Small fabrication shops and maintenance workshops cut bar, tube and section from stock lengths of 6 m. They need a horizontal band saw for metal that one person sets up and then leaves to finish the cut. Frames need mitres, and the shop's aisle has no room to turn a 6 m bar. For repeat cuts the operator must release and clamp the next bar without setting up the vise afresh.

The saw works indoors, a few hours a day, wet with recirculated coolant and full of chips. It must stop by itself at the end of the cut, and must not restart after a power failure. Opening the guard over the band must stop the band. It must not tip over when its frame is lifted, whatever mitre is set. Feed pressure must suit both solid bar and tube.

The maker builds small workshop machines, 1,500 of this one a year. Tooling has to pay for itself within 3,000 machines, and two fitters assemble by hand with ordinary tools.

| Need | Target or limit |
|---|---|
| Stock, square cut | at least 180 mm wide and 150 mm high |
| Mitre | any angle from 0 to 45° (frame corners) |
| Band | dealers' welded loops, 2,362 × 19 × 0.8 mm |
| Band speed | from 25 m/min or slower to 55 m/min or faster, at least two settings between |
| Supply | 230 V, 50 Hz, single-phase 16 A socket |
| Floor space, frame down and set square | 1,350 × 800 mm |
| Mass, dry | 210 kg |
| Safety | EN ISO 16093 |
| Works cost | €900 |

# The design

**Turn the saw, not the bar**

A mitre can be set by turning the vise or the saw frame. A 6 m bar turned through 45° sweeps 4.2 m sideways, so the vise stands still and the bow swivels. The swivel axis lies where the blade's plane meets the fixed jaw's face, so the cut starts at the same point at every angle. The arm that carries the bow turns on an iron spigot of 150 mm, and two stop bolts end its swing at 0 and 45°.

**How far the wheels lean**

The band lies flat on its wheels but must stand upright in the cut. With the wheels lying flat it would need no twist, but the return run would pass at blade height and block a long bar. With the wheels upright the band must twist by 90° in the 145 mm between drive axle and first guide. I lean the bow by 45°. The twist is halved, and the return run passes 206 mm above the cut (290.8 × sin 45°). Less the casting round it, that clears work 178 high.

**Wheel size from the given loop**

Wheels of 290 mm bend the 0.8 band to 567 MPa (206,000 × 0.8 / 290.8); wheels of 200 would bend it to 820. Larger wheels use up the loop. At 350 mm the centres come to 630 and the rims stand 280 apart. Guide heads and housing walls take about 135 mm of that, which leaves 145 for stock that may be 180 wide. At 290 the centres are 724 and 300 mm remains.

I allow up to 7 kN of band pull on the idler. Its two 6203 bearings sit astride the band's middle, so the 17 mm axle is bent by 7 kN × 14 mm, 203 MPa in C45, which yields from about 305. A screw with disc springs draws the idler's slide 4 mm tighter or 22 mm slacker.

**Drive: step pulleys and a worm**

A 1.1 kW capacitor motor draws about 7 A and gives 7.5 Nm at 1,393 rpm. Four belt steps and a 30:1 worm turn this into 22, 33, 45 and 65 m/min. An inverter would save moving the belt, but it costs more and doesn't multiply torque at low speed, where hard steel needs it.

Taking the worm's efficiency as 0.66, the fastest step leaves 97 Nm, or 670 N at the band. That exceeds the 500 N I allow for the teeth. The slowest step can deliver 290 Nm. On a 30 mm shaft that presses each of two 8 × 7 × 36 keys with about 115 MPa, or 153 with the usual factor of 0.75 for uneven sharing. A single key would see 230, too much for the bronze worm wheel, so both wheels have two. The bronze's grade must still be checked against 153.

The right-angle gearbox lets the motor lie behind the bow. Hung endwise off the bow's tail, motor and shaft would stretch the machine to 1,385 mm, over the limit.

**Feed by the bow's own weight**

A powered feed would need a pump unit and its controls. Gravity is free, but the iron bow is too heavy for it alone: I estimate 220 Nm about the hinge when lowered. An extension spring takes 97 Nm. The rest gives about 250 N in the middle of the cut (123 Nm / 0.495 m).

An oil cylinder of 36 mm bore sets the speed of descent through a needle valve, and a ball valve holds the bow at any height. If someone pulls on the held bow, a spring-loaded ball in the piston opens at 26 bar (8.1 N on a 2 mm seat), which limits the force to 2.6 kN.

**A lifted bow must not tip the saw**

At 45° the hinge stands 331 mm in front of the machine's middle, while the floor wheels reach only 296. A bow lifted upright there would hang outside its footing. So a striker on the bow pushes a sprung plunger from 27° of lift. A bolt on the plunger finds its hole in the spigot only with the swivel at 0. Set to a mitre, the bow stops at about 30°; upright, it locks the swivel. The same plunger catches the upright bow on a polyurethane buffer.

**Clamping repeat bars**

A Tr20x4 screw brings the jaw up once. After that a lever turns one hardened face cam against another; their ramps rise 7 mm in half a turn. The first 36° of its 90° are idle, so that the released lever can fall clear of the bow. The other 54° move the jaw by 2.1 mm. I reckon on 4 kN of clamp force.

**Iron where it is machined, sheet where it only encloses**

Bow, swivel arm, pedestal, vise bed and band wheels are grey iron, sand-cast. Patterns suit the tooling limit better than large dies. The bow gathers hinge, gearbox seat, slideway and guide channels in one piece, where a weldment would need each seat jigged. Casting asks for 1° of draft on tall walls, raised pads and 2 to 3.5 mm of stock on machined faces. The jaws are ductile iron.

The stand is laser-cut, folded and welded sheet. Its cabinet walls weigh about 8 kg in 1.5 mm steel. In iron as thick as the bow's 6.5 mm walls they would weigh about 31, and use up almost the whole mass allowance. Wheel cover, shutter and belt case are pressed from sheet. Shafts and pins are turned.

**Guards, coolant and control**

The wheel cover opens only after a shutter has been slid aside. The shutter carries the key of a guard switch with a positive-opening contact, so one switch watches both. This switch and the end-of-cut switch lie in the coil loop of a no-volt-release starter. Coolant drains from the tray through a strainer and a basket into a 9-litre tank that lifts out of the cabinet.

Motor, pump, bearings, band, belt, balance spring, disc springs, switches, valves and fittings are bought.

**Order of assembly**

1. Weld and coat the stand; fit wheels and strainer.
2. Bolt on pedestal, swivel arm, table, stops and plunger.
3. Build the vise aside and fit it.
4. Build the gearbox aside, shim its worm, and fit it to the bow with wheels, band, guides, cover and motor.
5. Hang the bow; add pivot arm, cylinder and balance spring.
6. Fit the tank, lay cables and hose, test the earth and make trial cuts.

**Check against the brief**

- Stock: met, 209 × 178 mm square. At 45° the same length of blade spans only about 148 mm of width.
- Mitre: met, clamped at any angle between the stops at 0 and 45°.
- Band: met, 2 × 724.2 + π × 290.8 = 2,362 mm.
- Speeds: met, 22 to 65 m/min in four steps.
- Supply: running current met, about 7 A; starting current to be tested.
- Floor space: met, about 1,200 × 700 mm with belt case and cables.
- Mass: met, 186 kg dry.
- Repeat clamping: missed for thick hot-rolled bar. The lever moves the jaw by 2.1 mm, but rounds of 100 mm may differ by 2.6 (±1.3, EN 10060). The cam needs more rise.
- Feed pressure: thin tube needs the needle valve as well as the spring, to be tested in trial cuts.
- Stability, clamp force, stopping at the end of the cut or when the guard is opened, and no restart after a power failure: to be tested.
- EN ISO 16093: missed at the belt lid, the rest to be tested. The lid is screwed shut but has no interlock, though every change of speed opens it. Before release it must get a guard switch of its own in the coil loop, which costs one more switch and lead. The model still lacks both. Three things have to be worked out: a seat where the key can follow the lid's swing, a way for the lead into the switch box, whose four glands are taken, and a fourth terminal for the loop, which already uses all three on the starter.
- Coolant and chips: switch boxes are IP54, the guard switch IP67, the end-of-cut switch IP65; the motor's and starter's ratings must be settled.
- Two fitters by hand: not shown. The bow is hung with its motor on; its weight must be worked out, to see if it needs a hoist.
- Cost: not costed, nor is the tooling's payback within 3,000 machines; both need quotes before release. Gravity feed, step pulleys, standard bearings and modest tooling serve it.

The spring can't bring the feed force down far enough for thin tube, which must be fed with the needle valve. The cylinder can bear that load: at the top of the tallest cut, with the bow 24° up, its weight gives at most 201 Nm and the spring takes 44. The other 157 Nm press on the oil with 1.85 kN (157 Nm / 0.085 m), or 18 bar, and the ball opens only at 26. Trial cuts must show whether the valve can be set finely enough for thin walls.

Some weak spots remain. The plunger's spring has an estimated margin of only 1.2 over 100,000 lifts, which a life test must confirm. The band can be changed only with the swivel at 0. The edges of the large sheets have to be brushed by hand.

design.py (build123d, millimetres) builds the pieces and their assembly, and ends with product, the parts list, where each made piece names the folder of its shop programs. Its other words: bodies: what moves as one, the first standing still; joins: how the copies of a body hold; joints: a tree, each at 0 in the pose drawn; stops: copies that meet at the end of a range; loops: pins that close a linkage; couples: gears, screws, belts and cables; followers: pushed along until they touch; rolls: how it runs on the floor; springs: their two ends; order: each copy with the way it comes from, and how far; show: about six seconds of the product at work; along: threaded on before the wire is fixed; carries: the load of its use; yearly: how many are made in a year; spec: the ratings, loads, sizes and flows of such a product; drives: what moves each axis; tools: tool points with their payload; harnesses: wires and cables with their ends, holds and runs, cut to length; fills: oil, gas, sand, potting or vacuum in a vessel, not drawn. Part 1 of 9:

FILE: design.py
"""Swivel-bow horizontal band saw for metal: blade 2362 x 19, 1.1 kW, mitres to 45 degrees."""

import math
from functools import cache

from build123d import *


ADD, CUT, KEEP = Mode.ADD, Mode.SUBTRACT, Mode.INTERSECT
X, Y, Z = Vector(1, 0, 0), Vector(0, 1, 0), Vector(0, 0, 1)
ORIGIN, FLOOR = (0, 0, 0), Pos()
SIDES = (-1, 1)
DRAFT, LOW_DRAFT, ROOT_R, PAD_H = 1, 3, 3, 1.5  # castings: degrees on tall and on low walls, fillets, and how far a machined pad stands out
LIGHT_STOCK, STOCK, HEAVY_STOCK = 2, 2.5, 3.5  # left for machining, by the casting's size
EDGE_BREAK, FINGER_HOLE_D = 0.3, 18  # cut edges that a hand meets are broken so far, also round holes from that size


def at(point, way=Z, across=None):
    """The place with its origin at point, its z along way and its x along across."""
    way = Vector(way).normalized()
    guide = Vector(across) if across is not None else (Y if abs(way.X) > 0.9 else X)
    return Plane(origin=point, x_dir=guide - way * guide.dot(way), z_dir=way).location


def spot(frame, point=ORIGIN):
    return (frame * Pos(point)).position


def heading(frame, way):
    return spot(frame, way) - spot(frame)


def seats(frame, places, way=Z, shift=ORIGIN):
    """Places in frame, each shifted, for pieces that stand along way."""
    return [frame * at(Vector(place) + Vector(shift), way) for place in places]


def lean(height, angle=DRAFT):
    """How far a drafted wall leans over that height."""
    return height * math.tan(math.radians(angle))


def about(size, middle=0):
    return middle - size / 2, middle + size / 2


def polar(radius, angle, z=0):
    return Vector(radius * math.cos(math.radians(angle)), radius * math.sin(math.radians(angle)), z)


# ---- Standard parts, by thread size
PITCH = {3: 0.5, 4: 0.7, 5: 0.8, 6: 1, 8: 1.25, 10: 1.5, 12: 1.75, 16: 2}
CLEAR = {3: 3.4, 4: 4.5, 5: 5.5, 6: 6.6, 8: 9, 10: 11, 12: 12.5, 16: 16.5}
CAP_HEAD = {4: (7, 3), 5: (8.5, 4), 6: (10, 5), 8: (13, 6), 10: (16, 8)}  # head, key
HEXAGON = {3: (5.5, 2, 2.4), 4: (7, 2.8, 3.2), 5: (8, 3.5, 4.7), 6: (10, 4, 5.2), 8: (13, 5.3, 6.8), 10: (16, 6.4, 8.4), 12: (18, 7.5, 10.8), 16: (24, 10, 14.8)}  # flats, head, nut
PAN_HEAD = {3: (5.6, 2.4), 4: (8, 3.1), 5: (9.5, 3.7), 2.9: (5.6, 2.4)}
WASHER = {6: (6.4, 12, 1.6), 8: (8.4, 16, 1.6), 10: (10.5, 20, 2), 12: (13, 24, 2.5), 16: (17, 30, 3)}
WASHER_T = {size: sizes[2] for size, sizes in WASHER.items()}
LOCK_WASHER_T, GLAND_NUT_T, WELD_NUT_T = 1.4, 2.8, 3.5
BEARING = {608: (8, 12.5, 22, 7), 6005: (25, 32, 47, 12), 6006: (30, 38.2, 55, 13), 6203: (17, 24.4, 40, 12)}  # bore, inner ring, outside, width
TAPER_D, TAPER_T, CONE_W, CUP_W = 40, 13.25, 12, 11  # taper roller bearing 30203
NEEDLE_CUP = (18, 24, 12)  # HK1812: journal, outside, width
PORT_D, PORT_PITCH, PORT_L = 9.728, 0.907, 7  # G1/8
UNION_L, PIPE_D, PIPE_WALL, PIPE_IN = 18, 6, 1, 9
GROOVE = {8: (7.6, 0.9), 12: (11.5, 1.1), 16: (15.2, 1.1), 17: (16.2, 1.1), 25: (23.9, 1.3)}  # DIN 471, by shaft: diameter, width
KEY = {17: (5, 3, 2.3), 24: (8, 4, 3.3), 30: (8, 4, 3.3)}  # DIN 6885 A, by shaft: width, depth in shaft and in hub
KEY_L, KEY_H = {5: 25, 8: 36}, {5: 5, 8: 7}  # by width
PLAY, TIGHT, END_FLOAT = 0.05, 0.012, 0.2  # taken off a shaft that runs, added to one under a bearing, left between a bearing and its cover

# ---- Stand, in the product's frame
BASE_L, BASE_W, BASE_H, BASE_T, BASE_Z = 890, 544, 41, 2.5, 78
FLOOR_WHEEL_D, FLOOR_WHEEL_W = 125, 24
AXLE_X, AXLE_Z, AXLE_D, AXLE_HOLE_D, STUB_D, STUB_L = 425, FLOOR_WHEEL_D / 2, 16, 16.2, 12, 35
WHEEL_Y = BASE_W / 2 + 0.5
WHEEL_WASHER_Y = WHEEL_Y + FLOOR_WHEEL_W + 0.3
SPLIT_PIN_Y, SPLIT_PIN_WAY = WHEEL_WASHER_Y + WASHER_T[12] + 1.6, heading(Rot(0, -30, 0), X)
CORNERS = [(a, b) for a in SIDES for b in SIDES]
PALLET_BOLTS = [(a * 402, b * 228) for a, b in CORNERS]
CABINET_X, CABINET_L, CABINET_W, CABINET_H, CABINET_T = -31, 672, 520, 338, 1.5
BAY_W, BAY_RETURN, LINTEL_H = 468, 32, 12
TIE_AT, TIE_HOLE_D, TIE_SPAN = (CABINET_X - BAY_W / 2, -250, 264), 4.5, 12  # the cables are tied to the bay's post
TRAY_X, TRAY_L, TRAY_W, TRAY_FLOOR_W, TRAY_H, TRAY_T = 42.5, 895, 650, 566, 62, 2
TRAY_Z = BASE_Z + CABINET_H
TRAY_FLOOR = TRAY_Z + TRAY_T
TRAY_ENDS = (TRAY_X - TRAY_L / 2, TRAY_X + TRAY_L / 2)
SLING_HOLE_D, SLING_HOLE_Y, SLING_HOLE_Z = (24, 19), 212, 32  # at the hinge end and at the vise end
OVERFLOW_D, OVERFLOW_AT = 30, (0, -10, 35)
STRAP_BOLTS_Y, SPARE_HOLES_Y, STRAP_BOLT_Z = (-179, -107), (25, 97), 455
BEARER_W, BEARER_H, BEARER_T, BEARER_R, SOCKET_HOLE_D = 60, 30, 3, 6, 26
STRAINER_LINE = [(0, 0), (6.5, 0), (14.5, 1), (26, 1), (35, 0)]  # radius, share of its height
STRAINER, STRAINER_D, STRAINER_T, STRAINER_H, MESH_D = (-184, -20), 80, 0.8, 7, 3
MESH = [polar(radius, 360 * k / count) for radius, count in ((18, 22), (22.5, 28)) for k in range(count)]
RIM_SLOTS, RIM_SLOT_R = 30, 31  # open down to the tray's floor, so that it drains dry
DRAIN, DRAIN_D, DRAIN_BORE, DRAIN_L, DRAIN_HOSE_D = (-202, -20), 19, 15, 35, 24
DRAIN_HOSE, DRAIN_HOSE_R = [(0, 0, -12), (0, 0, -85), (42, 0, -190)], 180
TANK_X, TANK_Y, TANK_L, TANK_W, TANK_H, TANK_WALL = -98, -16, 364, 190, 180, 3
TANK_CORNER_R, TANK_EDGE_R, WEIR_W, WEIR_H, HAND_HOLD = 22, 18, (30, 8), 58, (24, 58, 66)  # weir: at foot and crest; hold: depth, width, height
FILLER_X, PUMP_X, PUMP_FLANGE_T = -51, 64, 4  # from the tank's middle
FILLER_D, FILLER_H, PUMP_HOLE_D, RIVET_NUT_D, RIVET_NUT_T = 96, 11, 76, 6, 1
BASKET_D, BASKET_H, BASKET_WALL, BASKET_RIM_D = 88, 85, 1.5, 106
PUMP_SCREWS = [polar(52, 45 + 90 * k) for k in range(4)]
TANK_SCREWS = [(x, b * 70) for x in (-122, 144) for b in SIDES]
TANK_NUTS = [place + (PUMP_X, 0, TANK_H) for place in PUMP_SCREWS] + [Vector(x, y, TANK_H) for x, y in TANK_SCREWS]
PUMP_OUTLET, PUMP_GLAND = (-62, 0, 34), (56, 0, 60)
PUMP_SWITCH_AT, PUMP_SWITCH_T, PUMP_SWITCH_SCREWS = (238, CABINET_W / 2, 335), 4, [(-16, -16), (16, 16)]
PUMP_SWITCH_W, PUMP_SWITCH_D, PUMP_SWITCH_HOLE_D = 42, 30, 31
TANK = Pos(TANK_X, TANK_Y, BASE_Z)
PUMP = TANK * Pos(PUMP_X, 0, TANK_H + RIVET_NUT_T)
PUMP_SWITCH = at(PUMP_SWITCH_AT, Y)

# ---- Swivel: its axis lies where the blade's plane meets the fixed jaw's face; heights are from the floor
SWIVEL_X, SWIVEL_Y, MITRE = 70, -45, 45
SWIVEL = Pos(SWIVEL_X, SWIVEL_Y, 0)
PEDESTAL_TOP, FLANGE_TOP, HUB_TOP, TABLE_Z, TABLE_TOP = 447, 460, 523, 523.2, 540
SPIGOT_D, SPIGOT_PLAY, HUB_R, FLANGE_R, TABLE_R = 150, 0.1, 103, 116, 100
GREASE_AT, GREASE_ROOM, GREASE_WAY, TABLE_PIN = (-41, 38), (470, 500), (4, 1.5), (-45, 2)  # the way leads from the nipple to the spigot's rim
BEARER_Y = 95
PEDESTAL_X, PEDESTAL_Y, HEEL_X, HEEL_W = (-130, 175), (-124, 121), 154, 60
PEDESTAL_DECK, SPIGOT_ROOF, SPIGOT_HOLLOW_R = 11, 24, (66, 63)
PEDESTAL_POCKETS = [((-118, -78), about(140)), *[((78, 164), about(52, b * 44)) for b in SIDES], *[((-90, 112), about(32, b * 94)) for b in SIDES]]
PEDESTAL_BOLTS = [(x, b * BEARER_Y) for x in (-108, 156) for b in SIDES]  # from below
BOLT_SEAL_D, BOLT_SEAL_T = 18, 1.5  # seats of the O-rings that keep the coolant from these bolts' holes in the tray
TABLE_SCREWS, TABLE_SEAT = [(50, 32), (50, -32), (2, -59)], 529
BED_SCREWS = [(69, 42), (-16, 40), (-16, -25), (-16, -80)]
JACK_SCREWS, JACK_OUT = [(-82, b * 33) for b in SIDES], 28.05  # their tips take up the hub's end play
TABLE_STUDS, STUD_D, STUD_Z, STUD_KEY = [(4, 78), (-34, 70)], 29, (-14, 17), 6
LOCK_X, LOCK_PLATE_T, LOCK_HANDLE_ANGLE, LOCK_TRACK = 138, 8, 121, (-MITRE - 18, 18)
LOCK_PLATE_X, LOCK_PLATE_W = (-45, 28), 56
LOCK = SWIVEL * Pos(LOCK_X, 0, FLANGE_TOP + LOCK_PLATE_T)
MITRE_STOP, MITRE_BLOCK_X, MITRE_BLOCK_W = (76, -105, 459), (102, 140), 30  # face of the stop bolt's head
MITRE_BLOCK_SCREWS, MITRE_BLOCK_H, MITRE_BLOCK_SEAT = [(131, MITRE_STOP[1] + b * 7) for b in SIDES], 25, 463
ZERO_STOP_AT, ZERO_STOP_W, ZERO_STOP_ARM, ZERO_STOP_SWING, ZERO_LUG_X = (45.5, 140, 466), 16, 24, 210, 20
FORK_W, FORK_GAP, FORK_T, ZERO_STOP_T, ZERO_STOP_L, LUG_REACH = 41, 16.5, 20, 12, 33, 126
FORK_FLOORS = [(-FORK_T, -ZERO_STOP_T / 2), (-5, -13)]
STOP_FACES, STOP_CUT, STOP_FLOOR = [(ZERO_LUG_X, (113, 140), 0), (MITRE_STOP[0], (-94, -130), -MITRE)], 16, PEDESTAL_TOP - 0.5  # milled where the stop bolts meet the arm's lugs
ZERO_STOP = SWIVEL * Pos(ZERO_STOP_AT) * Rot(-ZERO_STOP_SWING, 0, 0)
POINTER_ANGLE, SCALE_H, SCALE_T, SCALE_PIN_D, SCALE_BAND = 85, 18, 0.8, 2.5, (-100, 100)
SCALE_ARC, POINTER_ARC, POINTER_Z = (POINTER_ANGLE - MITRE - 10, POINTER_ANGLE + 10), (POINTER_ANGLE - 6.5, POINTER_ANGLE + 6.5), TABLE_Z + 0.3
TICKS = [(POINTER_ANGLE - 2.5 * k, 5 if k % 2 else 9) for k in range(19)]  # angle, length
ARROW = [(0, POINTER_Z + 0.6), (0, POINTER_Z + 6), (3.5, POINTER_Z + 12), (-3.5, POINTER_Z + 12), (0, POINTER_Z + 6)]  # engraved: across, height
SCALE_PINS = [(POINTER_ANGLE + a, HUB_TOP - SCALE_H / 2) for a in (6, -MITRE - 6)]  # angle, height
POINTER_PINS = [(POINTER_ANGLE + a * 4, TABLE_Z + 6) for a in SIDES]
HINGE_X, HINGE_Z, HINGE_D, HINGE_END_D = -405, 639, 22, 16
KNUCKLE_X, KNUCKLE_Y, KNUCKLE_Z, LUG_W, LUG_TOP = (HINGE_X - 21, HINGE_X + 29), (-195, 0), (548, 625), 35, HINGE_Z + 22
KNUCKLE_REAR, KNUCKLE_FRONT = (Pos(x, 0, KNUCKLE_Z[0]) * Rot(0, -side * DRAFT, 0) * Pos(0, 0, -KNUCKLE_Z[0]) for x, side in zip(KNUCKLE_X, SIDES))  # x = 0 is the drafted face
HINGE_FACE_R, ARM_FLARE = 34, 3.3
ARM_KNEE_X, ARM_TOP, ARM_FLANK, ARM_END_Y, ARM_WALL = -106, 609, [(0, 90), (-26, 98)], -6, 11  # the arm rises from its knee to the knuckle
ARM_BAYS, ARM_HEEL_X, ARM_CEILING = [(-366, -246, 2, 2), (-237, -110, 24, 62)], -87, [(-99, 510), (KNUCKLE_X[1], 596)]  # bays: both ends, and y at each
KNUCKLE_WALL, KNUCKLE_ROOM_Y, RAM_LUG_W, RAM_LUG_TOP = 12, (-152, -9), 72, 545
OILERS_Y = (KNUCKLE_Y[0] + LUG_W / 2, -LUG_W / 2)
# From 27 degrees up, the bow's striker pushes a sprung plunger, which takes its weight past the balance and stops it upright on a buffer. The bolt on the plunger finds its hole
# in the spigot only with the swivel at 0. So the mitred bow lifts to 30 degrees, where the saw still stands firm, and the upright bow can't be swivelled
STRIKER, STRIKER_D, STRIKER_W = [(-24, 18), (-58, -15)], 30, 30  # root and nose, from the hinge
PLUNGER_SLOPE, PLUNGER_Y, PLUNGER_DROP, PLUNGER_RIB_R, PLUNGER_STROKE = 17, 23, 55.5, 23, 63.3
PLUNGER_IN_ARM = Pos(HINGE_X, PLUNGER_Y, HINGE_Z) * Rot(0, PLUNGER_SLOPE, 0) * at(Z * -PLUNGER_DROP, X)  # z runs from under the hinge toward the spigot, y is up
PLUNGER = SWIVEL * PLUNGER_IN_ARM
PLUNGER_D, PLUNGER_Z, PLUNGER_MOUTH, PLUNGER_FLOOR, BUFFER_D, BUFFER_Z, BUFFER_T = 25, (-17, 116), 66, 300, 34, -9, 12
PLUNGER_SCREW, PLUNGER_SLOT = (PLUNGER_RIB_R - 1.5, 0, 106), (6.4, 3.5)  # the screw's seat; width and depth of its slot
PLUNGER_WIRE, PLUNGER_COILS, PLUNGER_FREE, PLUNGER_SPRING_D = 3.2, 30, 195, 24  # 4 N/mm; 580 MPa with the bow upright
LIFT_BOLT_D, LIFT_BOLT_TIP, LIFT_BOLT_THREAD, LIFT_HOLE_D = 12, 362, 14, 14
REST_BOLT, REST_BOSS_TOP, REST_Z = (-181, 32), 568, 604
EYE_SLOPE, EYE_SKEW, EYE_REACH, EYE_R, EYE_WIRE, EYE_OFFSET, EYE_BRACKET_T, EYE_SCREW_X = 24, 20, 62, 11, 8, 27, 8, -26
EYE_BRACKET_LEGS, EYE_BRACKET_W, EYE_BRACKET_R = (44, 42), 32, 12
EYE = Rot(0, 0, ARM_FLARE) * Pos(-121, -HUB_R, PEDESTAL_TOP) * Rot(-DRAFT, 0, 0) * Pos(0, 0, 49) * Rot(0, EYE_SLOPE, 0)
EYE_LEG = Pos(0, -EYE_BRACKET_T / 2, 0) * Rot(0, 0, EYE_SKEW)  # the bracket's leg stands square to the spring's pull
FLAP_BRACKET_T, FLAP_BRACKET_Y, FLAP_BRACKET_Z = 8, (-194, -154), (562, 670)
FLAP_ANGLE_T, FLAP_ANGLE_X, FLAP_ANGLE_Y, FLAP_ANGLE_H = 4, (0, 36), (-200, -122), 19
FLAP_SEAT = FLAP_BRACKET_Z[1] + FLAP_ANGLE_T
FLAP_T, FLAP_W, FLAP_LINE, FLAP_BENDS = 2, 24, [(7, 1), (-24, 1), (5, 47), (-38, 61)], [3, 26]
FLAP_BRACKET_SCREWS, FLAP_BOLT, FLAP_BOLT_DROP = [(-166, 605), (-182, 577)], (20, -187), 19
FLAP_BRACKET = SWIVEL * KNUCKLE_FRONT
PAN_SLOPE, PAN_T, PAN_H = 31, 1.2, 17
PAN_FLOOR = [(215, 62), (2, 62), (2, -181), (108, -181), (128, -16), (215, -16)]  # its first three edges are folded up, and its last is open
PAN_WALL = [(104, PAN_FLOOR[3][1] - PAN_T + 0.1), (124, -12), (PAN_FLOOR[5][0], -12)]  # welded tight to the floor and the outer rim; it falls toward the chute
PAN = Pos(-515, 0, 566) * Rot(0, PAN_SLOPE, 0)
HANGER_T, HANGER_W, HANGER_Y, HANGER_TOP, HANGER_TOE, HANGER_SCREWS_Z = 3, 28, -22, 603, 54, (560, 592)
LIMIT_AT, LIMIT_L, LIMIT_W, LIMIT_T, LIMIT_SCREWS = KNUCKLE_REAR * Pos(0, -187, 577), 64, 28, 24, [(8, -10), (58, 10)]
LIMIT_HEAD, LIMIT_LEVER_Y, LIMIT_ROLLER, LIMIT_GLAND_L = 21, 35, (24, -9), 12
LIMIT = SWIVEL * LIMIT_AT
LIMIT_SHAFT = LIMIT * at((-LIMIT_T / 2, 0, 0), -Y)
ARM_TAPS = [(8, 16, EYE * at((EYE_SCREW_X, 0, 0), Y)), *[(8, 18, KNUCKLE_FRONT * at((0, y, z), -X)) for y, z in FLAP_BRACKET_SCREWS],  # size, depth, mouth
            *[(8, 18, KNUCKLE_REAR * at((0, HANGER_Y, z), X)) for z in HANGER_SCREWS_Z], *[(4, 16, LIMIT_AT * at((0, y, z), X)) for y, z in LIMIT_SCREWS]]

# ---- Vise: x from the fixed jaw's face, y from the bed's middle, z from the bed's top
BED_Y, BED_TOP, BED_L, BED_W, BED_DECK, BED_WALL = -143, 640, 418, 140, 16, 9
VISE = Pos(SWIVEL_X, BED_Y, BED_TOP)
BED_OFFSET = SWIVEL_Y - BED_Y
BED_SOLE, BED_FOOT_T, BED_LUG_Z = TABLE_TOP - BED_TOP, 13, -92
BED_ROOM, BED_WAYS_W, FOOT_X, FOOT_Y, OFFCUT = (18, 396), 52, (-32, 92), (-12, 153), (88, 126, -6)  # OFFCUT: corner of the block that carries the off-cut
FOOT_STEP, FOOT_CORNER, BED_ARCH_X, BED_ARCH_Z = (10, 60), (76, 136), 97, -68  # the underside rises from the foot to the bed's end
SLOT_W, SCREW_Z, LEAD_D, LEAD, SHANK_D, COLLAR_D = 22, -50, 20, 4, 17, 32  # Tr20x4
SPINDLE = VISE * at((0, 0, SCREW_Z), X)  # z runs along the lead screw, y is up
JAW_GAP, JAW_OPENS, JAW_T, JAW_H, JAW_FOOT_T, JAW_LEVER_Z = 183, 80, 13, 105, 15, 17
NUT_X, NUT_L, NUT_THREAD_L, JAW_SCREW_X, JAW_LEVER_X, JAW_PAD_W = 35, 52, 34, 48, 106, 22  # from the moving jaw's face
NUT_DOWEL_X, NUT_DOWEL_D, NUT_DOWEL_L, NUT_SCREW, NUT_SCREW_TAP = 63, 8, 20, (78, 0, -29.5), 14.5  # a dowel takes the nut's push, and a second screw, from below, its moment
SLOT_NUT_L, SLOT_NUT_W, SLOT_NUT_Z = 28, 40, (-BED_DECK - 8, -1)  # the jaw's lever draws it up under the bed's deck
JAW_FACE = [(61, JAW_H, 4), (-12, JAW_H, 4), (-14, 60, 16), (-51, 60, 3), (-52.5, 35, 3), (-64.5, 35, 3)]  # y, z: stepped, to pass under the leaning bow
JAW_SOLE_Y, JAW_FOOT = (-66, 63), [(2, 59, 3), (20, 59, 6), (124, 19, 8)]  # half of the foot: x, y
JAW_RIBS, JAW_RIB_T = [(-35, 55, 47), (35, 78, 54)], (10, 7)  # y, top, toe; thickness at foot and top
FIXED_JAW_FACE = [(-84, -44, 4), (76, -44, 4), (76, JAW_H, 4), (-26, JAW_H, 4), (-26, 60, 14), (-84, 60, 4)]
FIXED_JAW_RIBS, FIXED_JAW_RIB_H = [(-78, 5, 5), (49, 5, 4), (49, -38, 5), (61, -38, 5), (61, 96, 5), (49, 96, 5), (49, 19, 4), (-78, 19, 5)], 9
FIXED_JAW_SCREWS, FIXED_JAW_SEAT, JAW_SEAT_Z = [(b * 35, -14) for b in SIDES], PAD_H - JAW_T, -46
BUTTRESS_W, BUTTRESS_H, BUTTRESS_Z, BUTTRESS_KNEE = 42, 20, (-39, 66), 4  # between the screws; it carries the push of work that bears high on the jaw
SLOT_X = (NUT_X + SLOT_W / 2 - 2, JAW_GAP + JAW_OPENS + JAW_LEVER_X + (SLOT_NUT_L - SLOT_W) / 2)
SLOT_EYE_X, SLOT_EYE_D = 381, 27  # the slot ends in a round window
LEAD_THREAD, LEAD_FLANK, LEAD_CLEAR = (30, 382), 15, 0.25  # ISO 2904
LEAD_CHAMFER = 2.5  # at 45 degrees and past the root, on both ends of screw and nut, so that their threads start blunt
RETURN_SEAT, COLLAR_X, THRUST_X, CAM_X, CAM_GUIDE_X, RAMP_X = 405, 425, 430, 432, 434, 439
CAM_D, CAM_RISE, CAM_SWING, CAM_BACK, CAM_SHOULDER_D = 54, 7, 90, 454, 50  # two ramps that rise so far in half a turn
# The released ring lies on a shoulder of the housing, and the ramps meet only where the lever leans clear of the bow. Nearer upright the lever is free, and falls aside
CAM_IDLE = 36
CAM_GAP, CAM_STROKE = (CAM_RISE * angle / 180 for angle in (CAM_IDLE, CAM_SWING - CAM_IDLE))
RAMP_R, RAMP_START, RAMP_CLEAR, CAM_SLOT = (14, 24), 44, 0.2, (6.3, 5)
RING_FACE_X, SLEEVE_RAMP_X = RAMP_X - RAMP_CLEAR, RAMP_X + CAM_RISE + CAM_GAP
RING_RAMPS, SLEEVE_RAMPS = Pos(0, 0, RAMP_X), Pos(0, 0, SLEEVE_RAMP_X) * Rot(180, 0, 0)
SLEEVE_D, SLEEVE_END, CAP_END, LEVER_X, LEVER_D, LEVER_L = 40, 490, 465, 478, 14, 140
LEVER_SEAT, LEVER_SEAT_D, LEVER_FOOT_D, LEVER_THREADS = SLEEVE_D / 2 - 1.5, 15, 12, (9.5, 16)
CAP_SCREWS_Y, CAP_X, CAP_SEAT, CAP_R, CAP_FLANGE_T = (-51, 51), BED_L + 10, BED_L + 23, 41, 10
CAP_FLANGE = [(-64, -27, 5), (-25, -47, 12), (25, -47, 12), (64, -27, 5), (64, 27, 5), (25, 47, 12), (-25, 47, 12), (-64, 27, 5)]
CAP_EARS = [(-59.5, -11, 5), (0, -38, 20), (59.5, -11, 5), (59.5, 11, 5), (0, 38, 20), (-59.5, 11, 5)]
CRANK_X, CRANK_T, CRANK_R, CRANK_TURN = SLEEVE_END + 3.5, 22, 68, Rot(0, 0, 2)
CRANK_HALF, CRANK_RECESS = [(-30, 23.5, 7), (10, 23.5, 20), (CRANK_R + 18, 13, 7)], [(20, 15, 5), (CRANK_R - 14, 10, 5)]
JAW, CRANK, LEVER = VISE * Pos(JAW_GAP, 0, 0), SPINDLE * Pos(0, 0, CRANK_X) * CRANK_TURN, SPINDLE * at((0, 0, LEVER_X), Y)
JAW_LOCK = JAW * Pos(JAW_LEVER_X, 0, JAW_LEVER_Z)
RETURN_D, RETURN_WIRE, RETURN_COILS, RETURN_FREE, RETURN_END = 28, 2.2, 3, 36, COLLAR_X - 1.5
BED_SIDE = Pos(0, BED_W / 2, 0) * Rot(DRAFT, 0, 0)  # y = 0 is the drafted wall toward the blade
TRANSPORT_SCREW, TRANSPORT_T, STOCK_STOP, STOCK_STOP_D = (336, 0, -59), 3, (125, 0, -58), 13
TRANSPORT_W, TRANSPORT_Z = 25, (-68, -43, 8)  # foot, step and top
STRAP_W, STRAP_T, STRAP_SCREWS = 105, 4, [(BED_L, b * 38, -79) for b in SIDES]

# ---- Bow. UPRIGHT: x along the blade from the hinge, y from the blade's plane, z from the blade's middle.
# BOW leans back from it: x along the blade, y up the wheels' plane, z along their axles toward the cover.
RAISED, LEAN, BLADE_OVER_HINGE = 12.4, 45, 7
HINGE = SWIVEL * Pos(HINGE_X, 0, HINGE_Z) * Rot(0, -RAISED, 0)
UPRIGHT = HINGE * Pos(0, 0, BLADE_OVER_HINGE)
LEANING, PLUMB = Rot(90 + LEAN, 0, 0), Rot(-90 - LEAN, 0, 0)  # BOW as seen from UPRIGHT, and UPRIGHT as seen from BOW
BOW = UPRIGHT * LEANING
BLADE_L, BLADE_W, BLADE_T, TOOTH_PITCH, TOOTH_H, OPEN_RUN = 2362, 19, 0.8, 5, 2, (242, 750)
BAND_WHEEL_R, SHOULDER_R, WHEEL_HUB, WHEEL_WEB, WHEEL_RIM = 145, 147.5, (-8, 32), (-5, 3), (-13, 6)
WHEEL_HUB_R, WHEEL_RIM_R, IDLER_BORE, IDLER_HUB = 30, 134, 35, (-15, 14)
WINDOW_D, WINDOW_R, WINDOWS = 58, 84, 6  # in the web
END_WASHER_T, HUB_LOCK_T = 2, 0.8
BAND_R = BAND_WHEEL_R + BLADE_T / 2
DRIVE_X = 146
IDLER_X = DRIVE_X + BLADE_L / 2 - math.pi * BAND_R
DRIVE_IN_BOW, IDLER_IN_BOW = Pos(DRIVE_X, BAND_R, 0), Pos(IDLER_X, BAND_R, 0)
DRIVE, IDLER = BOW * DRIVE_IN_BOW, BOW * IDLER_IN_BOW
BOW_REAR, BOW_NOSE, BOW_TOP, BOW_BOTTOM, BOW_KNEE, BOW_BROW = -15, 1034, 305, -43, 902, 251
BOW_RIM, BOW_FLOOR, BOW_BACK, BOW_BAND, BOW_WALL, BOW_SKIRT = 17.5, -22, -30, -33, 6.5, 20
THROAT, THROAT_TOP, BEAM_FLARE = (304, 688), 261, 27  # with the bow down, the beam clears work 178 high
BOW_CHIN, BOW_CHEEK, BOW_JAW_X = (730, 52), [(THROAT[0], 98, 40), (280, 62)], 248  # the wheel houses step back from the guides
BOW_HEEL, BOW_BAND_Y, MOUNT_PAD_X = [(68, BOW_BOTTOM), (68, 4), (-3, 60, 30), (BOW_REAR, 110, 60)], (90, 234), (-5, 72)
WAYS_X, WAYS_W, TUNNEL_FLANK = (-71, 68), 96, [(22, -18), (22, BOW_BAND), (17, BOW_BAND, 2)]
ROOM_CHEEK = [(THROAT[0] - BOW_WALL, 100, 34), (274, 65, 3), (290, 40, 5), (290, BOW_BOTTOM + BOW_WALL, 5)]
ROOM_HEEL = [(75, BOW_BOTTOM + BOW_WALL, 5), (75, 8, 6), (3, 64, 24), (BOW_REAR + BOW_WALL, 111, 54)]
BOW_CROWN = Pos(0, BOW_TOP, BOW_RIM) * Rot(-DRAFT, 0, 0) * Pos(0, 0, -BOW_RIM)  # y = 0 is the drafted top wall
BROW, GRIP_X, GRIP_H = at((BOW_KNEE, BOW_TOP, 0), Z, (BOW_NOSE - BOW_KNEE, BOW_BROW - BOW_TOP, 0)), (14, 139), 9
GRIP_Z, GRIP_RIM, EAR_TIP = (14, -22), 18, (-53, 95)
CHANNELS_X, REST_PAD_X = ((150, 246), (734, 890)), about(30, REST_BOLT[0] - HINGE_X)
EAR_X, EAR_HOLLOW_X, EAR_Y, EAR_LOW, EAR_SEAT, EAR_SEAT_D, EAR_FACE_D = (-HINGE_FACE_R, 70), (-26, 23), (2, 58), -38, 50, 38, 48
ARM_Y, ARM_BOSS_Y, ARM_POCKET, ARM_EYE_R = (-243, -225), (-244.5, -197), 9, 26
ARM_OUTLINE = [(-17, 201, 3), (-29, 128, 60), (-27, -10, 120), (-1, -102, 15), (25, -102, 15), (43, -3, 200), (53, 92, 200), (73, 180, 20), (73, 201, 4)]
ARM_POCKETS = [[(-20, 117), (-20, 8), (34, 8), (48, 112)], [(-15.5, -24), (-4, -68), (23, -68), (30.5, -18)]]
ARM_HOLLOW, ARM_NECK_Z = [(-10, 210), (-24, 120), (54, 120), (71, 210)], 134
HINGE_ENDS = [HINGE * at((0, ARM_BOSS_Y[0], 0), -Y), HINGE * at((0, EAR_SEAT, 0), Y)]
HINGE_TIPS, HINGE_THREAD_L = (ARM_BOSS_Y[0] - 22, EAR_SEAT + 22), 26
ARM_SEAT_X, ARM_SEAT_Y, ARM_HEAD_Y, ARM_FLANGE_Z = 71, 277, 302, (BOW_RIM + PAD_H, 33)  # in BOW: the pivot arm's head lies on the rim's rear corner
ARM_SCREWS, ARM_SLOT_W, ARM_PAD_W, ARM_PAD_T = [(0, 287), (49, 287)], 10, 22, 4
SPRING_BOLT, SPRING_BOLT_OUT, SPRING_HOOK_Y = (13, -84), 23, -259
# Close-wound: 19.3 N/mm above an initial tension of 400 N. It takes 97 of the lowered bow's 220 Nm, and each turn of the eye bolt's nuts 2 more or less
SPRING_D, SPRING_WIRE, SPRING_COILS, SPRING_FREE = 31, 6, 23, 205
RAM_BRACKET_T, RAM_BRACKET_SEAT, RAM_BRACKET_SCREWS = 12, 6, [(34, -22), (54, -6), (36, 12)]

# Wheel cover
COVER_Z, COVER_T, COVER_REAR, COVER_LIP, TRIM_T = 19, 1.2, 74, (271, 744), 1.5
COVER_FACE, COVER_HOLE_D = COVER_Z + COVER_T, 70
COVER_NOTCH, COVER_TONGUE = (752, -25), [(COVER_REAR, 2), (40, 30), (COVER_REAR, 30)]
TRIM_GAP = (COVER_Z + 0.1, COVER_FACE - 0.1)  # its lips grip the sheet
TRIM_W, NOSE_TRIM_ENDS, REAR_TRIM_X = 8, (758, 850), (COVER_REAR + 2, 148)
DOME, BEAD, BEAD_R = [(42, 22), (58, 0), (62, 0)], [(12, 3), (17, 0), (21, 0)], 128  # half sections: reach, height
COVER_KNOBS_X, COVER_KNOB_Z = (316, 676), 10
COVER_KNOBS = seats(BOW, [(x, BOW_TOP + COVER_T, COVER_KNOB_Z) for x in COVER_KNOBS_X], Y)
COVER_HINGES_X, COVER_HINGE_L, LEAF_T, LEAF_W, KNUCKLE_R = (152, 811), 72, 1.5, 26, 3.5
LEAF_SCREWS = [(21, b * 22) for b in SIDES]
COVER_PIN_Z = COVER_FACE + LEAF_T / 2
COVER_PIN_Y = -(BOW_SKIRT + LEAF_T / 2) / math.sin(math.radians(LEAN)) - COVER_PIN_Z
FIXED_LEAVES = [at((x, COVER_PIN_Y, COVER_PIN_Z), X, heading(PLUMB, Z)) for x in COVER_HINGES_X]
SHUTTER_X, SHUTTER_Y, SHUTTER_Z, SHUTTER_TRAVEL, RAIL_L, RAIL_T, RAIL_X = (-10, 222), (27, 275), COVER_FACE + 0.05, 86, 90, 0.8, 178
SHUTTER_LIP_Y, SHUTTER_LIP_H, SHUTTER_HEEL, SHUTTER_TAB = (35, 267), 18, [(SHUTTER_X[0], 100), (4, 61)], 7
RAIL_PLAY, RAIL_SCREWS = 0.5, [(a * 14, -3) for a in SIDES]  # the lower rail guides the shutter; two screws clamp the upper one on it
CLAMP_RAIL = Pos(RAIL_X, SHUTTER_Y[1], COVER_FACE) * Rot(0, 0, 180)
RAIL_SEATS = seats(BOW * CLAMP_RAIL, RAIL_SCREWS, Z, Z * (SHUTTER_Z - COVER_Z + RAIL_T))
COVER_FORMS = [(DOME, (IDLER_X, BAND_R), 0), (BEAD, (IDLER_X - 70, BAND_R + BEAD_R), 70, BEAD_R)]
SHUTTER_FORM = (DOME, (DRIVE_X - SHUTTER_TRAVEL, BAND_R), SHUTTER_TRAVEL)

# Tensioner, from the idler's axle
SLIDE_X, SLIDE_W, SLIDE_WINGS, SLIDE_Z, WING_Z = (-38, 50), 52, 62, (-46, -20), -40
SLACKEN, TIGHTEN, TENSION_Z = 22, 4, -32
GIB_X, GIB_Y, GIB_EDGES, GIB_T, WAYS_Z = (-41, 49), 38, (-13, 7), 5, SLIDE_Z[0] - 0.1
GIB_SCREWS = [(x, b * GIB_Y) for x in (-32, 40) for b in SIDES]
AXLE_BOLTS, AXLE_BOLT_DEPTH, TRACKING_X = [(-9, b * 8) for b in SIDES], 14, -24
AXLE_FOOT, AXLE_FOOT_D, AXLE_FOOT_W, AXLE_HEEL_X, AXLE_BED = (-36, -17), 58, 30, 13, -37  # the axle's foot rocks on a pin, in a pocket of the slide
FULCRUM, FULCRUM_D, FULCRUM_L, END_TAP_L = Vector(3, 0, -28), 8, 50, 20
IDLER_BEARINGS_Z = (-14, 1)  # the band pulls between them
IDLER_END = IDLER_BEARINGS_Z[1] + BEARING[6203][3]
TENSION_SEAT, TUNNEL_X, TENSION_CLIP_X, DISC_STACK_H = BOW_NOSE - IDLER_X - 3, 60, 58.8, 6.4
KNOB_BUSH_L, KNOB_PIN_Z, KNOB_SEAT_D, TENSION_COLLAR_D, TENSION_COLLAR_T = 13, 3, 40, 20, 4
KNOB_X = TENSION_SEAT + DISC_STACK_H + TENSION_COLLAR_T
TENSION_SCREW_X, TENSION_THREAD_END, TENSION_THREAD_L = (20, KNOB_X + KNOB_BUSH_L), 56, 35
TENSIONER = IDLER * at((0, 0, TENSION_Z), X)

# Blade guides
GUIDE_X, GUIDE_IN, GUIDE_OUT = (314, 603), 95, 60  # side rollers of the fixed and of the sliding guide; slid out, it clears work 209 wide
GUIDES = [UPRIGHT * Pos(GUIDE_X[0], 0, 0) * Rot(0, 0, 180), UPRIGHT * Pos(GUIDE_X[1], 0, 0)]  # x points away from the cut
ROLLER_Y, ROLLER_Z = 11 + BLADE_T / 2 + 0.0125, (-4.5, 2.5)
BACK_ROLLER = (23, 0, BLADE_W / 2 + 11.06)
HEAD_Z, HEAD_HALF, HEAD_NOSE, HEAD_EAR, HEAD_BOLT_Z, ECCENTRIC = (11, 29), 12, -24, (29, 43), 44, 0.5
HEAD_BOSS, ROLLER_SLOT, PIN_THREAD, PIN_FLATS = (10, 23), (7.2, 22), (26, 45), (7, 38)  # boss: half length, reach; slot: width, depth; flats: width, from
BAR_Y, BAR_W, BAR_Z, BAR_BOSS_T, BAR_PARTING, TONGUE_W, TONGUE_H = 19, 44, (-52, -40), 12, -42, 38, 3
GUIDE_KNOB_X, FIXED_BAR_BOLT_X = 762, 212
FIXED_BAR = (GUIDE_X[0] - HEAD_EAR[1], -1, 118, (FIXED_BAR_BOLT_X - 38, FIXED_BAR_BOLT_X + 32))  # face, way, length, slot
SLIDING_BAR = (GUIDE_X[1] + HEAD_EAR[1], 1, 236, (GUIDE_KNOB_X - GUIDE_OUT + 0.5, GUIDE_KNOB_X + GUIDE_IN - 0.5))
BAR_SEATS = seats(BOW, [(x, BAR_Y, BAR_Z[0]) for x in (FIXED_BAR_BOLT_X, GUIDE_KNOB_X)], -Z)
SIDE_ROLLERS = [guide * Pos(place) for guide in GUIDES for place in ((0, ROLLER_Y), (ECCENTRIC, -ROLLER_Y))]
BACK_ROLLERS = [guide * at(BACK_ROLLER, Y) for guide in GUIDES]
GUARD_SCREWS, GUARD_T, GUARD_X, GUARD_TAB_X, GUARD_Z, GUARD_LIP = [(15, 23), (33, 17)], 1.2, (17, 226), (11, 40), (-19, 8), (-5.5, -10.5)  # slid right in, the guard still ends in the wheel house
POST_T, POST_TOP, TAP_Z, ELBOW_X, VALVE_L, TAIL_L, SPLASH_T, SPLASH_SCREW_Z = 8, 122, 109, 10, 39, 30, 2, 22
ELBOW = GUIDES[1] * Pos(HEAD_EAR[0] - POST_T, 0, TAP_Z)
TAP = GUIDES[1] * at((HEAD_EAR[0] + VALVE_L / 2, 0, TAP_Z), Z, -X)
COOLANT_X, COOLANT_D = -13, 8  # the hole in the sliding head that leads the coolant onto the blade
NOZZLE, NOZZLE_R = [(-ELBOW_X, 0, PIPE_IN - UNION_L), (-ELBOW_X, 0, -34), (-31, 0, -78)], 50
TAIL = TAP * at((-VALVE_L / 2, 0, 0), -X)
BRUSH_BAR_SCREWS, BRUSH_SCREWS, BRUSH_BAR_T, BRUSH_SETTING = [(214, -12), (236, -12)], [(280, -44), (296, -44)], 3, 6
BRISTLE_STRIP = (270, 308), (-3, 3), (-38, -32)
BRUSH_BAR = [(205, -5, 2), (304, -5, 2), (304, -51, 2), (272, -51, 2), (272, -19, 3), (205, -19, 2)]
BRUSH_STOCK, TUFTS_X = [(268, -33), (310, -33), (310, -57), (280, -57), (268, -45)], [273 + 6.4 * k for k in range(6)]

# Gearbox, from the drive wheel's axle
GEAR_MODULE, GEAR_TEETH, GEAR_W, WORM_D, WORM_L, BACKLASH, PRESSURE = 3, 30, 22, 28, 48, 0.3, 20
LEAD_ANGLE = math.asin(GEAR_MODULE / WORM_D)
WORM_LEAD = math.pi * GEAR_MODULE / math.cos(LEAD_ANGLE)
GEAR_R = GEAR_TEETH * WORM_LEAD / math.pi / 2
WORM_X, WORM_Z, GEAR_RIM_R = GEAR_R + WORM_D / 2, -66, 50
WORM_IN_BOX = at((WORM_X, 0, WORM_Z), Y)
WORM = DRIVE * WORM_IN_BOX
BOX_X, BOX_HALF, BOX_Z, BOX_FLOOR, BOX_SPIGOT_D, BOX_NOSE = (-59.5, 90), 60, (-88, -34), -46, 70, -11
BOX_SCREWS = [(x, b * 52) for x in (-50, 82) for b in SIDES]
FINS_X, FIN_T, FIN_OUT, FIN_H, GASKET_T, BOX_LID_T = [-38 + 18 * k for k in range(7)], 8, 8, 15, 0.5, 6.5
LID_DOWELS, LID_DOWEL_D, LID_DOWEL_L, LID_DOWEL_IN = [(FINS_X[0], b * 54) for b in SIDES], 4, 12, 7
BOX_LID_Z = BOX_Z[0] - GASKET_T
BREATHER, BREATHER_Z = (FINS_X[4], 46), BOX_LID_Z - BOX_LID_T - FIN_H - 2 * PAD_H
BOX_WALL, BOX_FRONT_WALL, OIL_PLUG_SEAT_D, OIL_SEAL_T = 7, 10, 15, 1
OIL_PLUGS = [(BOX_X[1] - LIGHT_STOCK, y, z) for y, z in ((-33, -57), (4, -74))]  # the drain, and the level with the bow down
OUTPUT_BEARINGS_Z, LID_BEARING_Z, OUTPUT_CLIP_Z, OUTPUT_END, OUTPUT_D, SEAL_TRACK_D = (-34, -47), -100, -101.2, -103, BEARING[6006][0], 38
SEAL_LEAD_D, SEAL_LEAD_L = 35, 4  # the cone of 20 degrees that leads the seal's lip onto its track, ISO 6194
OUTPUT_SEAT_D, OUTPUT_SHOULDER_D, OUTPUT_COLLAR_Z, OUTPUT_SEAL_D, SEAL_T, LEAD_IN = BEARING[6006][2], 48, OUTPUT_BEARINGS_Z[0] + BEARING[6006][3], 52, 7, 1
LID_JOURNAL_D, LID_SEAT_D, LID_SHOULDER_D, LID_DOME_Z = BEARING[6005][0], BEARING[6005][2], 42, OUTPUT_END - 4.5
GEAR_HUB, GEAR_HUB_D, GEAR_FACE_D = (LID_BEARING_Z + BEARING[6005][3] - WORM_Z, OUTPUT_BEARINGS_Z[1] - WORM_Z), 48, 39
OUTPUT_KEYS_Z = (WORM_Z + sum(GEAR_HUB) / 2, sum(WHEEL_HUB) / 2)
WORM_BEARINGS_Z, NEEDLE_CUP_Z, NECK_END, WORM_CAP_T, WORM_END = (112, 145), -54.5, 154, 6, 238  # the backs of the two taper bearings' cups
NECK_R, NECK_BORE, NECK_BORE_END, WORM_SEAL_D, WORM_JOURNAL_D, WORM_SHANK_D = 30.5, 36, 30, 30, 17, (20, 22)  # shank: below and above the thread
WORM_SHOULDER_Z, WORM_CLIP_Z = (z - side * (TAPER_T - CONE_W) for z, side in zip(WORM_BEARINGS_Z, SIDES))
WORM_BEARINGS = [WORM * at(Z * z, Z * -side) for z, side in zip(WORM_BEARINGS_Z, SIDES)]
GREASE_RING_T, CUP_SHOULDER_D, NECK_NIPPLE = 4, 33, (WORM_X + NECK_R - 1.5, sum(WORM_BEARINGS_Z) / 2, WORM_Z)  # they stand above the oil, and run in grease

WORM_CAP_SCREWS, WORM_SEAL_Z = [polar(25.5, 45 + 90 * k) for k in range(4)], 2
SHIM_BORE, SHIM_T = 28, 1  # the pack is made up for each gearbox, to leave the bearings 0.03 to 0.08 of end play
CAP_GROOVE, CAP_SEAL_Z = (36.8, 2.7), -4  # of the O-ring on the cap's spigot: diameter, width

# Motor and belt
MOTOR_X, MOTOR_SHOULDER, MOTOR_H, MOTOR_D, MOTOR_L, MOTOR_FOOT_T = -8, 315, 90, 166, 262, 11  # IEC 90S feet
MOUNT_Z, MOUNT_T, CRADLE_T, MOUNT_X, CRADLE_X, MOUNT_Y = -40, 8, 8, (-92, 76), (-103, 76), (114, 298)
CRADLE_Z = MOUNT_Z - MOUNT_T - CRADLE_T
MOTOR_IN_BOW = at((MOTOR_X, MOTOR_SHOULDER, CRADLE_Z - MOTOR_H), Y)
MOTOR = BOW * MOTOR_IN_BOW
MOTOR_FEET = [(a * 70, z) for a in SIDES for z in (-56, -156)]
MOTOR_GLAND, MOTOR_SHAFT_D = (0, 102, -178), 24
MOUNT_SCREWS, COUNTERSINK_D = [(x, y) for x in (6, 56) for y in (135, 278)], 13.8
CRADLE_BOLTS = [(-55, y) for y in (150, 286)]  # they clamp the cradle from the front, where the mount stands out behind the bow
CRADLE_GUIDES, GUIDE_SHOULDER_L = [(34, y) for y in (126, 286)], 10  # shoulder screws under the motor, which are never slackened
BELT_JACKS, JACK_LUG_T, BELT_SLACKEN, BELT_TIGHTEN = [(0, y, MOUNT_Z - MOUNT_T / 2) for y in (126, 286)], 8, 10, 16
MOTOR_SEATS = seats(MOTOR, [(x, MOTOR_FOOT_T - MOTOR_H, z) for x, z in MOTOR_FEET], Y)
CRADLE_SEATS, CRADLE_GUIDE_SEATS = seats(BOW, CRADLE_BOLTS, Z, Z * MOUNT_Z), seats(BOW, CRADLE_GUIDES, -Z, Z * (MOUNT_Z - MOUNT_T))
JACK_LUGS = seats(BOW, BELT_JACKS, -X, X * CRADLE_X[0])
PULLEY_STEPS = [(97, 63), (82.5, 77.5), (70, 90), (54.5, 105.5)]  # pitch diameters on motor and worm: 65, 45, 33, 22 m/min
BELT_STEP, PULLEY_Y, GROOVE_PITCH = 2, 326, 14
PULLEY_L, PULLEY_RECESS = len(PULLEY_STEPS) * GROOVE_PITCH, 12
PULLEY_KEY_Z = PULLEY_Y - BAND_R + PULLEY_L / 2
BELT_W, BELT_H, BELT_OVER, BELT_FLANK, BELT_GROOVE_H = 10, 6, 2.5, 17, 9.5  # section Z, in grooves of 34 degrees
MOTOR_PULLEY, WORM_PULLEY = MOTOR * Pos(0, 0, PULLEY_Y - MOTOR_SHOULDER), WORM * Pos(0, 0, PULLEY_Y - BAND_R)
BELT_SPAN = spot(WORM_PULLEY) - spot(MOTOR_PULLEY)
CASE_L, CASE_W, CASE_T, CASE_SEAM, CASE_H, CASE_Y, CASE_TURN = 400, 176, 1, 18, 87, 318, 27.5
CASE_R, LID_R, LID_RIM = 4, 16, CASE_SEAM + 0.2
CASE_IN_BOW = at((101, CASE_Y, -96), Y) * Rot(0, 0, -CASE_TURN)
CASE = BOW * CASE_IN_BOW
LID_PIN, LID_HINGE_L, LID_LEAF_W, LID_LEAF_OFFSET = (0, CASE_W / 2 + KNUCKLE_R + 0.1, CASE_SEAM), 90, 11.5, KNUCKLE_R + 0.1 - LEAF_T / 2
CASE_SCREWS, LATCH_X, LATCH_Z, LATCH_W, LATCH_T, LATCH_PLATE_T = [(120, -16), (250, -16)], -7, 42, 32, 1.5, 4
LATCH = CASE * at((LATCH_X, -CASE_W / 2 - LATCH_PLATE_T, LATCH_Z), -Y)

# Switch box on the bow's back
SWITCH_PAD, SWITCH_PAD_SIZE, SWITCH_PAD_TAP = (474, 269, -34), (100, 52), 10  # it lies on a machined pad with blind threads
BOX_GASKET_T, BOX_GAP = 1.5, 1.25  # a gasket under each box seals every hole in its floor: as cut, and as squeezed
SWITCH_BOX_IN_BOW = at(Vector(SWITCH_PAD) - Z * BOX_GAP, -Z)
SWITCH_BOX = BOW * SWITCH_BOX_IN_BOW
SWITCH_BOX_SIZE, SWITCH_BOX_H, SWITCH_BOX_WALL, SWITCH_BOX_SEAM = (112, 68), 54, 2.5, 45
TERMINAL_BOX_SIZE = (150, 100)
SWITCH_X, STARTER_X, MUSHROOM_X = 48, 5, -4  # pump switch and starter in their boxes, and the mushroom on its flap
SWITCH_BOX_SCREWS, TERMINAL_STUDS = [(a * 32, b * 18) for a, b in CORNERS], [(-52, b * 38) for b in SIDES]
LID_SCREWS = {(length, width): [(a * (length / 2 - 6), b * (width / 2 - 6)) for a, b in CORNERS] for length, width in (SWITCH_BOX_SIZE, TERMINAL_BOX_SIZE)}
STARTER, STARTER_SCREWS_Y, STOP_FLAP_PIN = SWITCH_BOX * Pos(STARTER_X, 0, SWITCH_BOX_H + SWITCH_BOX_WALL), (-26, 26), (-25, 0, 8)
GLANDS = [(-SWITCH_BOX_SIZE[0] / 2, y, z) for y, z in ((12, 35), (-12, 35), (-12, 13), (12, 13))]
GLAND_SEATS = seats(SWITCH_BOX, GLANDS, -X)
STARTER_L, STARTER_W, STARTER_DEPTH, STARTER_T, STOP_FLAP_TOP = 44, 36, 36, 3, 17
TERMINAL_BOX = PUMP_SWITCH * at((0, SWITCH_X, -CABINET_T - BOX_GAP), -Z, -Y)  # round the pump switch's terminals
TERMINAL_GLANDS = [(-TERMINAL_BOX_SIZE[0] / 2, y, 22) for y in (-26, 0, 26)]
TERMINAL_SEATS = seats(TERMINAL_BOX, TERMINAL_GLANDS, -X)
TERMINAL_STRIP_POLES = 2  # poles
TERMINAL_STRIP_PITCH = 10  # pitch
TERMINAL_STRIP_L = 19  # length
TERMINAL_STRIP_W = 19  # width, along the wires
TERMINAL_STRIP_H = 15.5  # height
TERMINAL_STRIP_HOLE = 3.2  # fixing hole between poles
TERMINAL_STRIP_TUBE = 5.4  # brass tube diameter
TERMINAL_STRIP_BORE = 3.5  # wire hole
TERMINAL_STRIP_SCREW = 3  # clamp screw thread
TERMINAL_STRIP_HEAD = 4.8  # clamp screw's head, slotted, held in its shaft
TERMINAL_STRIP_SY = 4.8  # screws from the middle, along the wires
STRIP_AT, STRIP_SEAT, STRIP_WAY_Z, WAY_Z = (8, 12, 9), 7.4, 3.9, 4  # the terminal strip on its boss; height of its screw's seat, of its ways and of the earth bars'
STRIP_CLAMPS = [(x, y, STRIP_WAY_Z + TERMINAL_STRIP_BORE / 2) for x in about(TERMINAL_STRIP_PITCH) for y in about(2 * TERMINAL_STRIP_SY)]
STRIP = TERMINAL_BOX * Pos(STRIP_AT)
# Each earth bar stands on a brass spacer that passes through the box's floor and gasket; a serrated washer under it bites into bare metal
EARTH_SCREW, STUD_AT, EARTH_WASHER_T, EARTH_SPACER_D, EARTH_SPACER_L = (-4, 16), (-20, 20), 0.5, 8, 4
EARTH_BAR_W, EARTH_BAR_H, EARTH_BAR_Y, EARTH_WAYS = 8, 8, (-35, 5), (-30, -20, -10)
EARTH_SEAT, EARTH_STUD = SWITCH_BOX * Pos(*EARTH_SCREW, -BOX_GAP), TERMINAL_BOX * Pos(*STUD_AT, -BOX_GAP)
EARTH_BARS = [place * Pos(0, 0, EARTH_WASHER_T + EARTH_SPACER_L) for place in (EARTH_SEAT, EARTH_STUD)]
TERMINAL_STUD_SEATS = seats(TERMINAL_BOX, TERMINAL_STUDS, Z, Z * -BOX_GAP)
HOSE_CLIP, HOSE_D, CLIP_T, CLIP_REACH = (686, 0, -19), 10, 2.4, 10.5
CLIP, SPARE_CLIP_HOLE = BOW * BOW_CROWN * at(HOSE_CLIP, Y, -Z), (333, 0, -10)
CABLE_D, STAND_CABLE_D, CORD_D, BUNDLE_D = 6.4, 7, 7.6, 16.5
ARM_TIE = at((-24, ARM_Y[0], 68), -Y, (-1, 0, -1.1))  # x runs along the cables
ARM_TIE_HOLE = (-16, ARM_Y[0], 61)  # their tie goes round the arm's rim

# Guard switch, outside on the bow's rear wall. Its key rides on the shutter, which must be slid away before the wheel cover opens, so it watches both
BOW_STERN = Pos(BOW_REAR, 0, BOW_RIM) * Rot(0, -DRAFT, 0) * Pos(0, 0, -BOW_RIM)  # x = 0 is the drafted rear wall
INTERLOCK_Y, INTERLOCK_W, INTERLOCK_Z, INTERLOCK_SCREWS, INTERLOCK_LEAD = 184, 30, (-30, 30), [(0, b * 11, 0) for b in SIDES], (-15, 23, -20)
INTERLOCK_IN_BOW = BOW_STERN * Pos(0, INTERLOCK_Y, 0)
INTERLOCK = BOW * INTERLOCK_IN_BOW
GUARD_KEY_T, GUARD_KEY_W, GUARD_KEY_L, GUARD_KEY_STUDS = 2, 14, 35, [(0, b * 8) for b in SIDES]
GUARD_KEY_IN_BOW = Pos(-2, INTERLOCK_Y, SHUTTER_Z + COVER_T)
GUARD_KEY = BOW * GUARD_KEY_IN_BOW
CROWN_CLIP = (150, 0, -16)
GUARD_CLIPS_IN_BOW = [BOW_STERN * at((0, 262, -8), -X, -Z), BOW_CROWN * at(CROWN_CLIP, Y, -Z), at((326, 285, BOW_BACK), -Z, (-0.5, -1, 0))]
GUARD_CLIPS = [BOW * place for place in GUARD_CLIPS_IN_BOW]

# The coiled end of the mains cord, in UPRIGHT
HANK_START, HANK_R, HANK_PITCH, HANK_FRONT, HANK_FAR = (-40, -252, 108), 23, 8.8, -44, -188
HANK_TURNS = [(-112, -252), (-126, -268), (-130, -274), (-126, -272), (-116, -276)]  # rear and near side of each turn; with them the cord is 2 m long
TWIST_TIE_Y, TWIST_WIRE = -229, 1.2
PLUG_AT, PLUG_L = (HANK_FRONT, -105, 66), 62  # the loose plug lies behind the pivot arm, where it clears the limit switch as the bow rises

# ---- Feed cylinder: z from its lower pin to its upper one
RAM_Y, RAM_FOOT, RAM_HEAD, RAM_LUG_Y, RAM_SEAT = 95, (-245, 469), (88, 75), (20, 44), 18  # it grows longer all the way to the upright bow
RAM_LOW, RAM_HIGH = spot(SWIVEL, (RAM_FOOT[0], RAM_Y, RAM_FOOT[1])), spot(UPRIGHT, (RAM_HEAD[0], RAM_Y, RAM_HEAD[1]))
RAM, RAM_L = at(RAM_LOW, RAM_HIGH - RAM_LOW), (RAM_HIGH - RAM_LOW).length
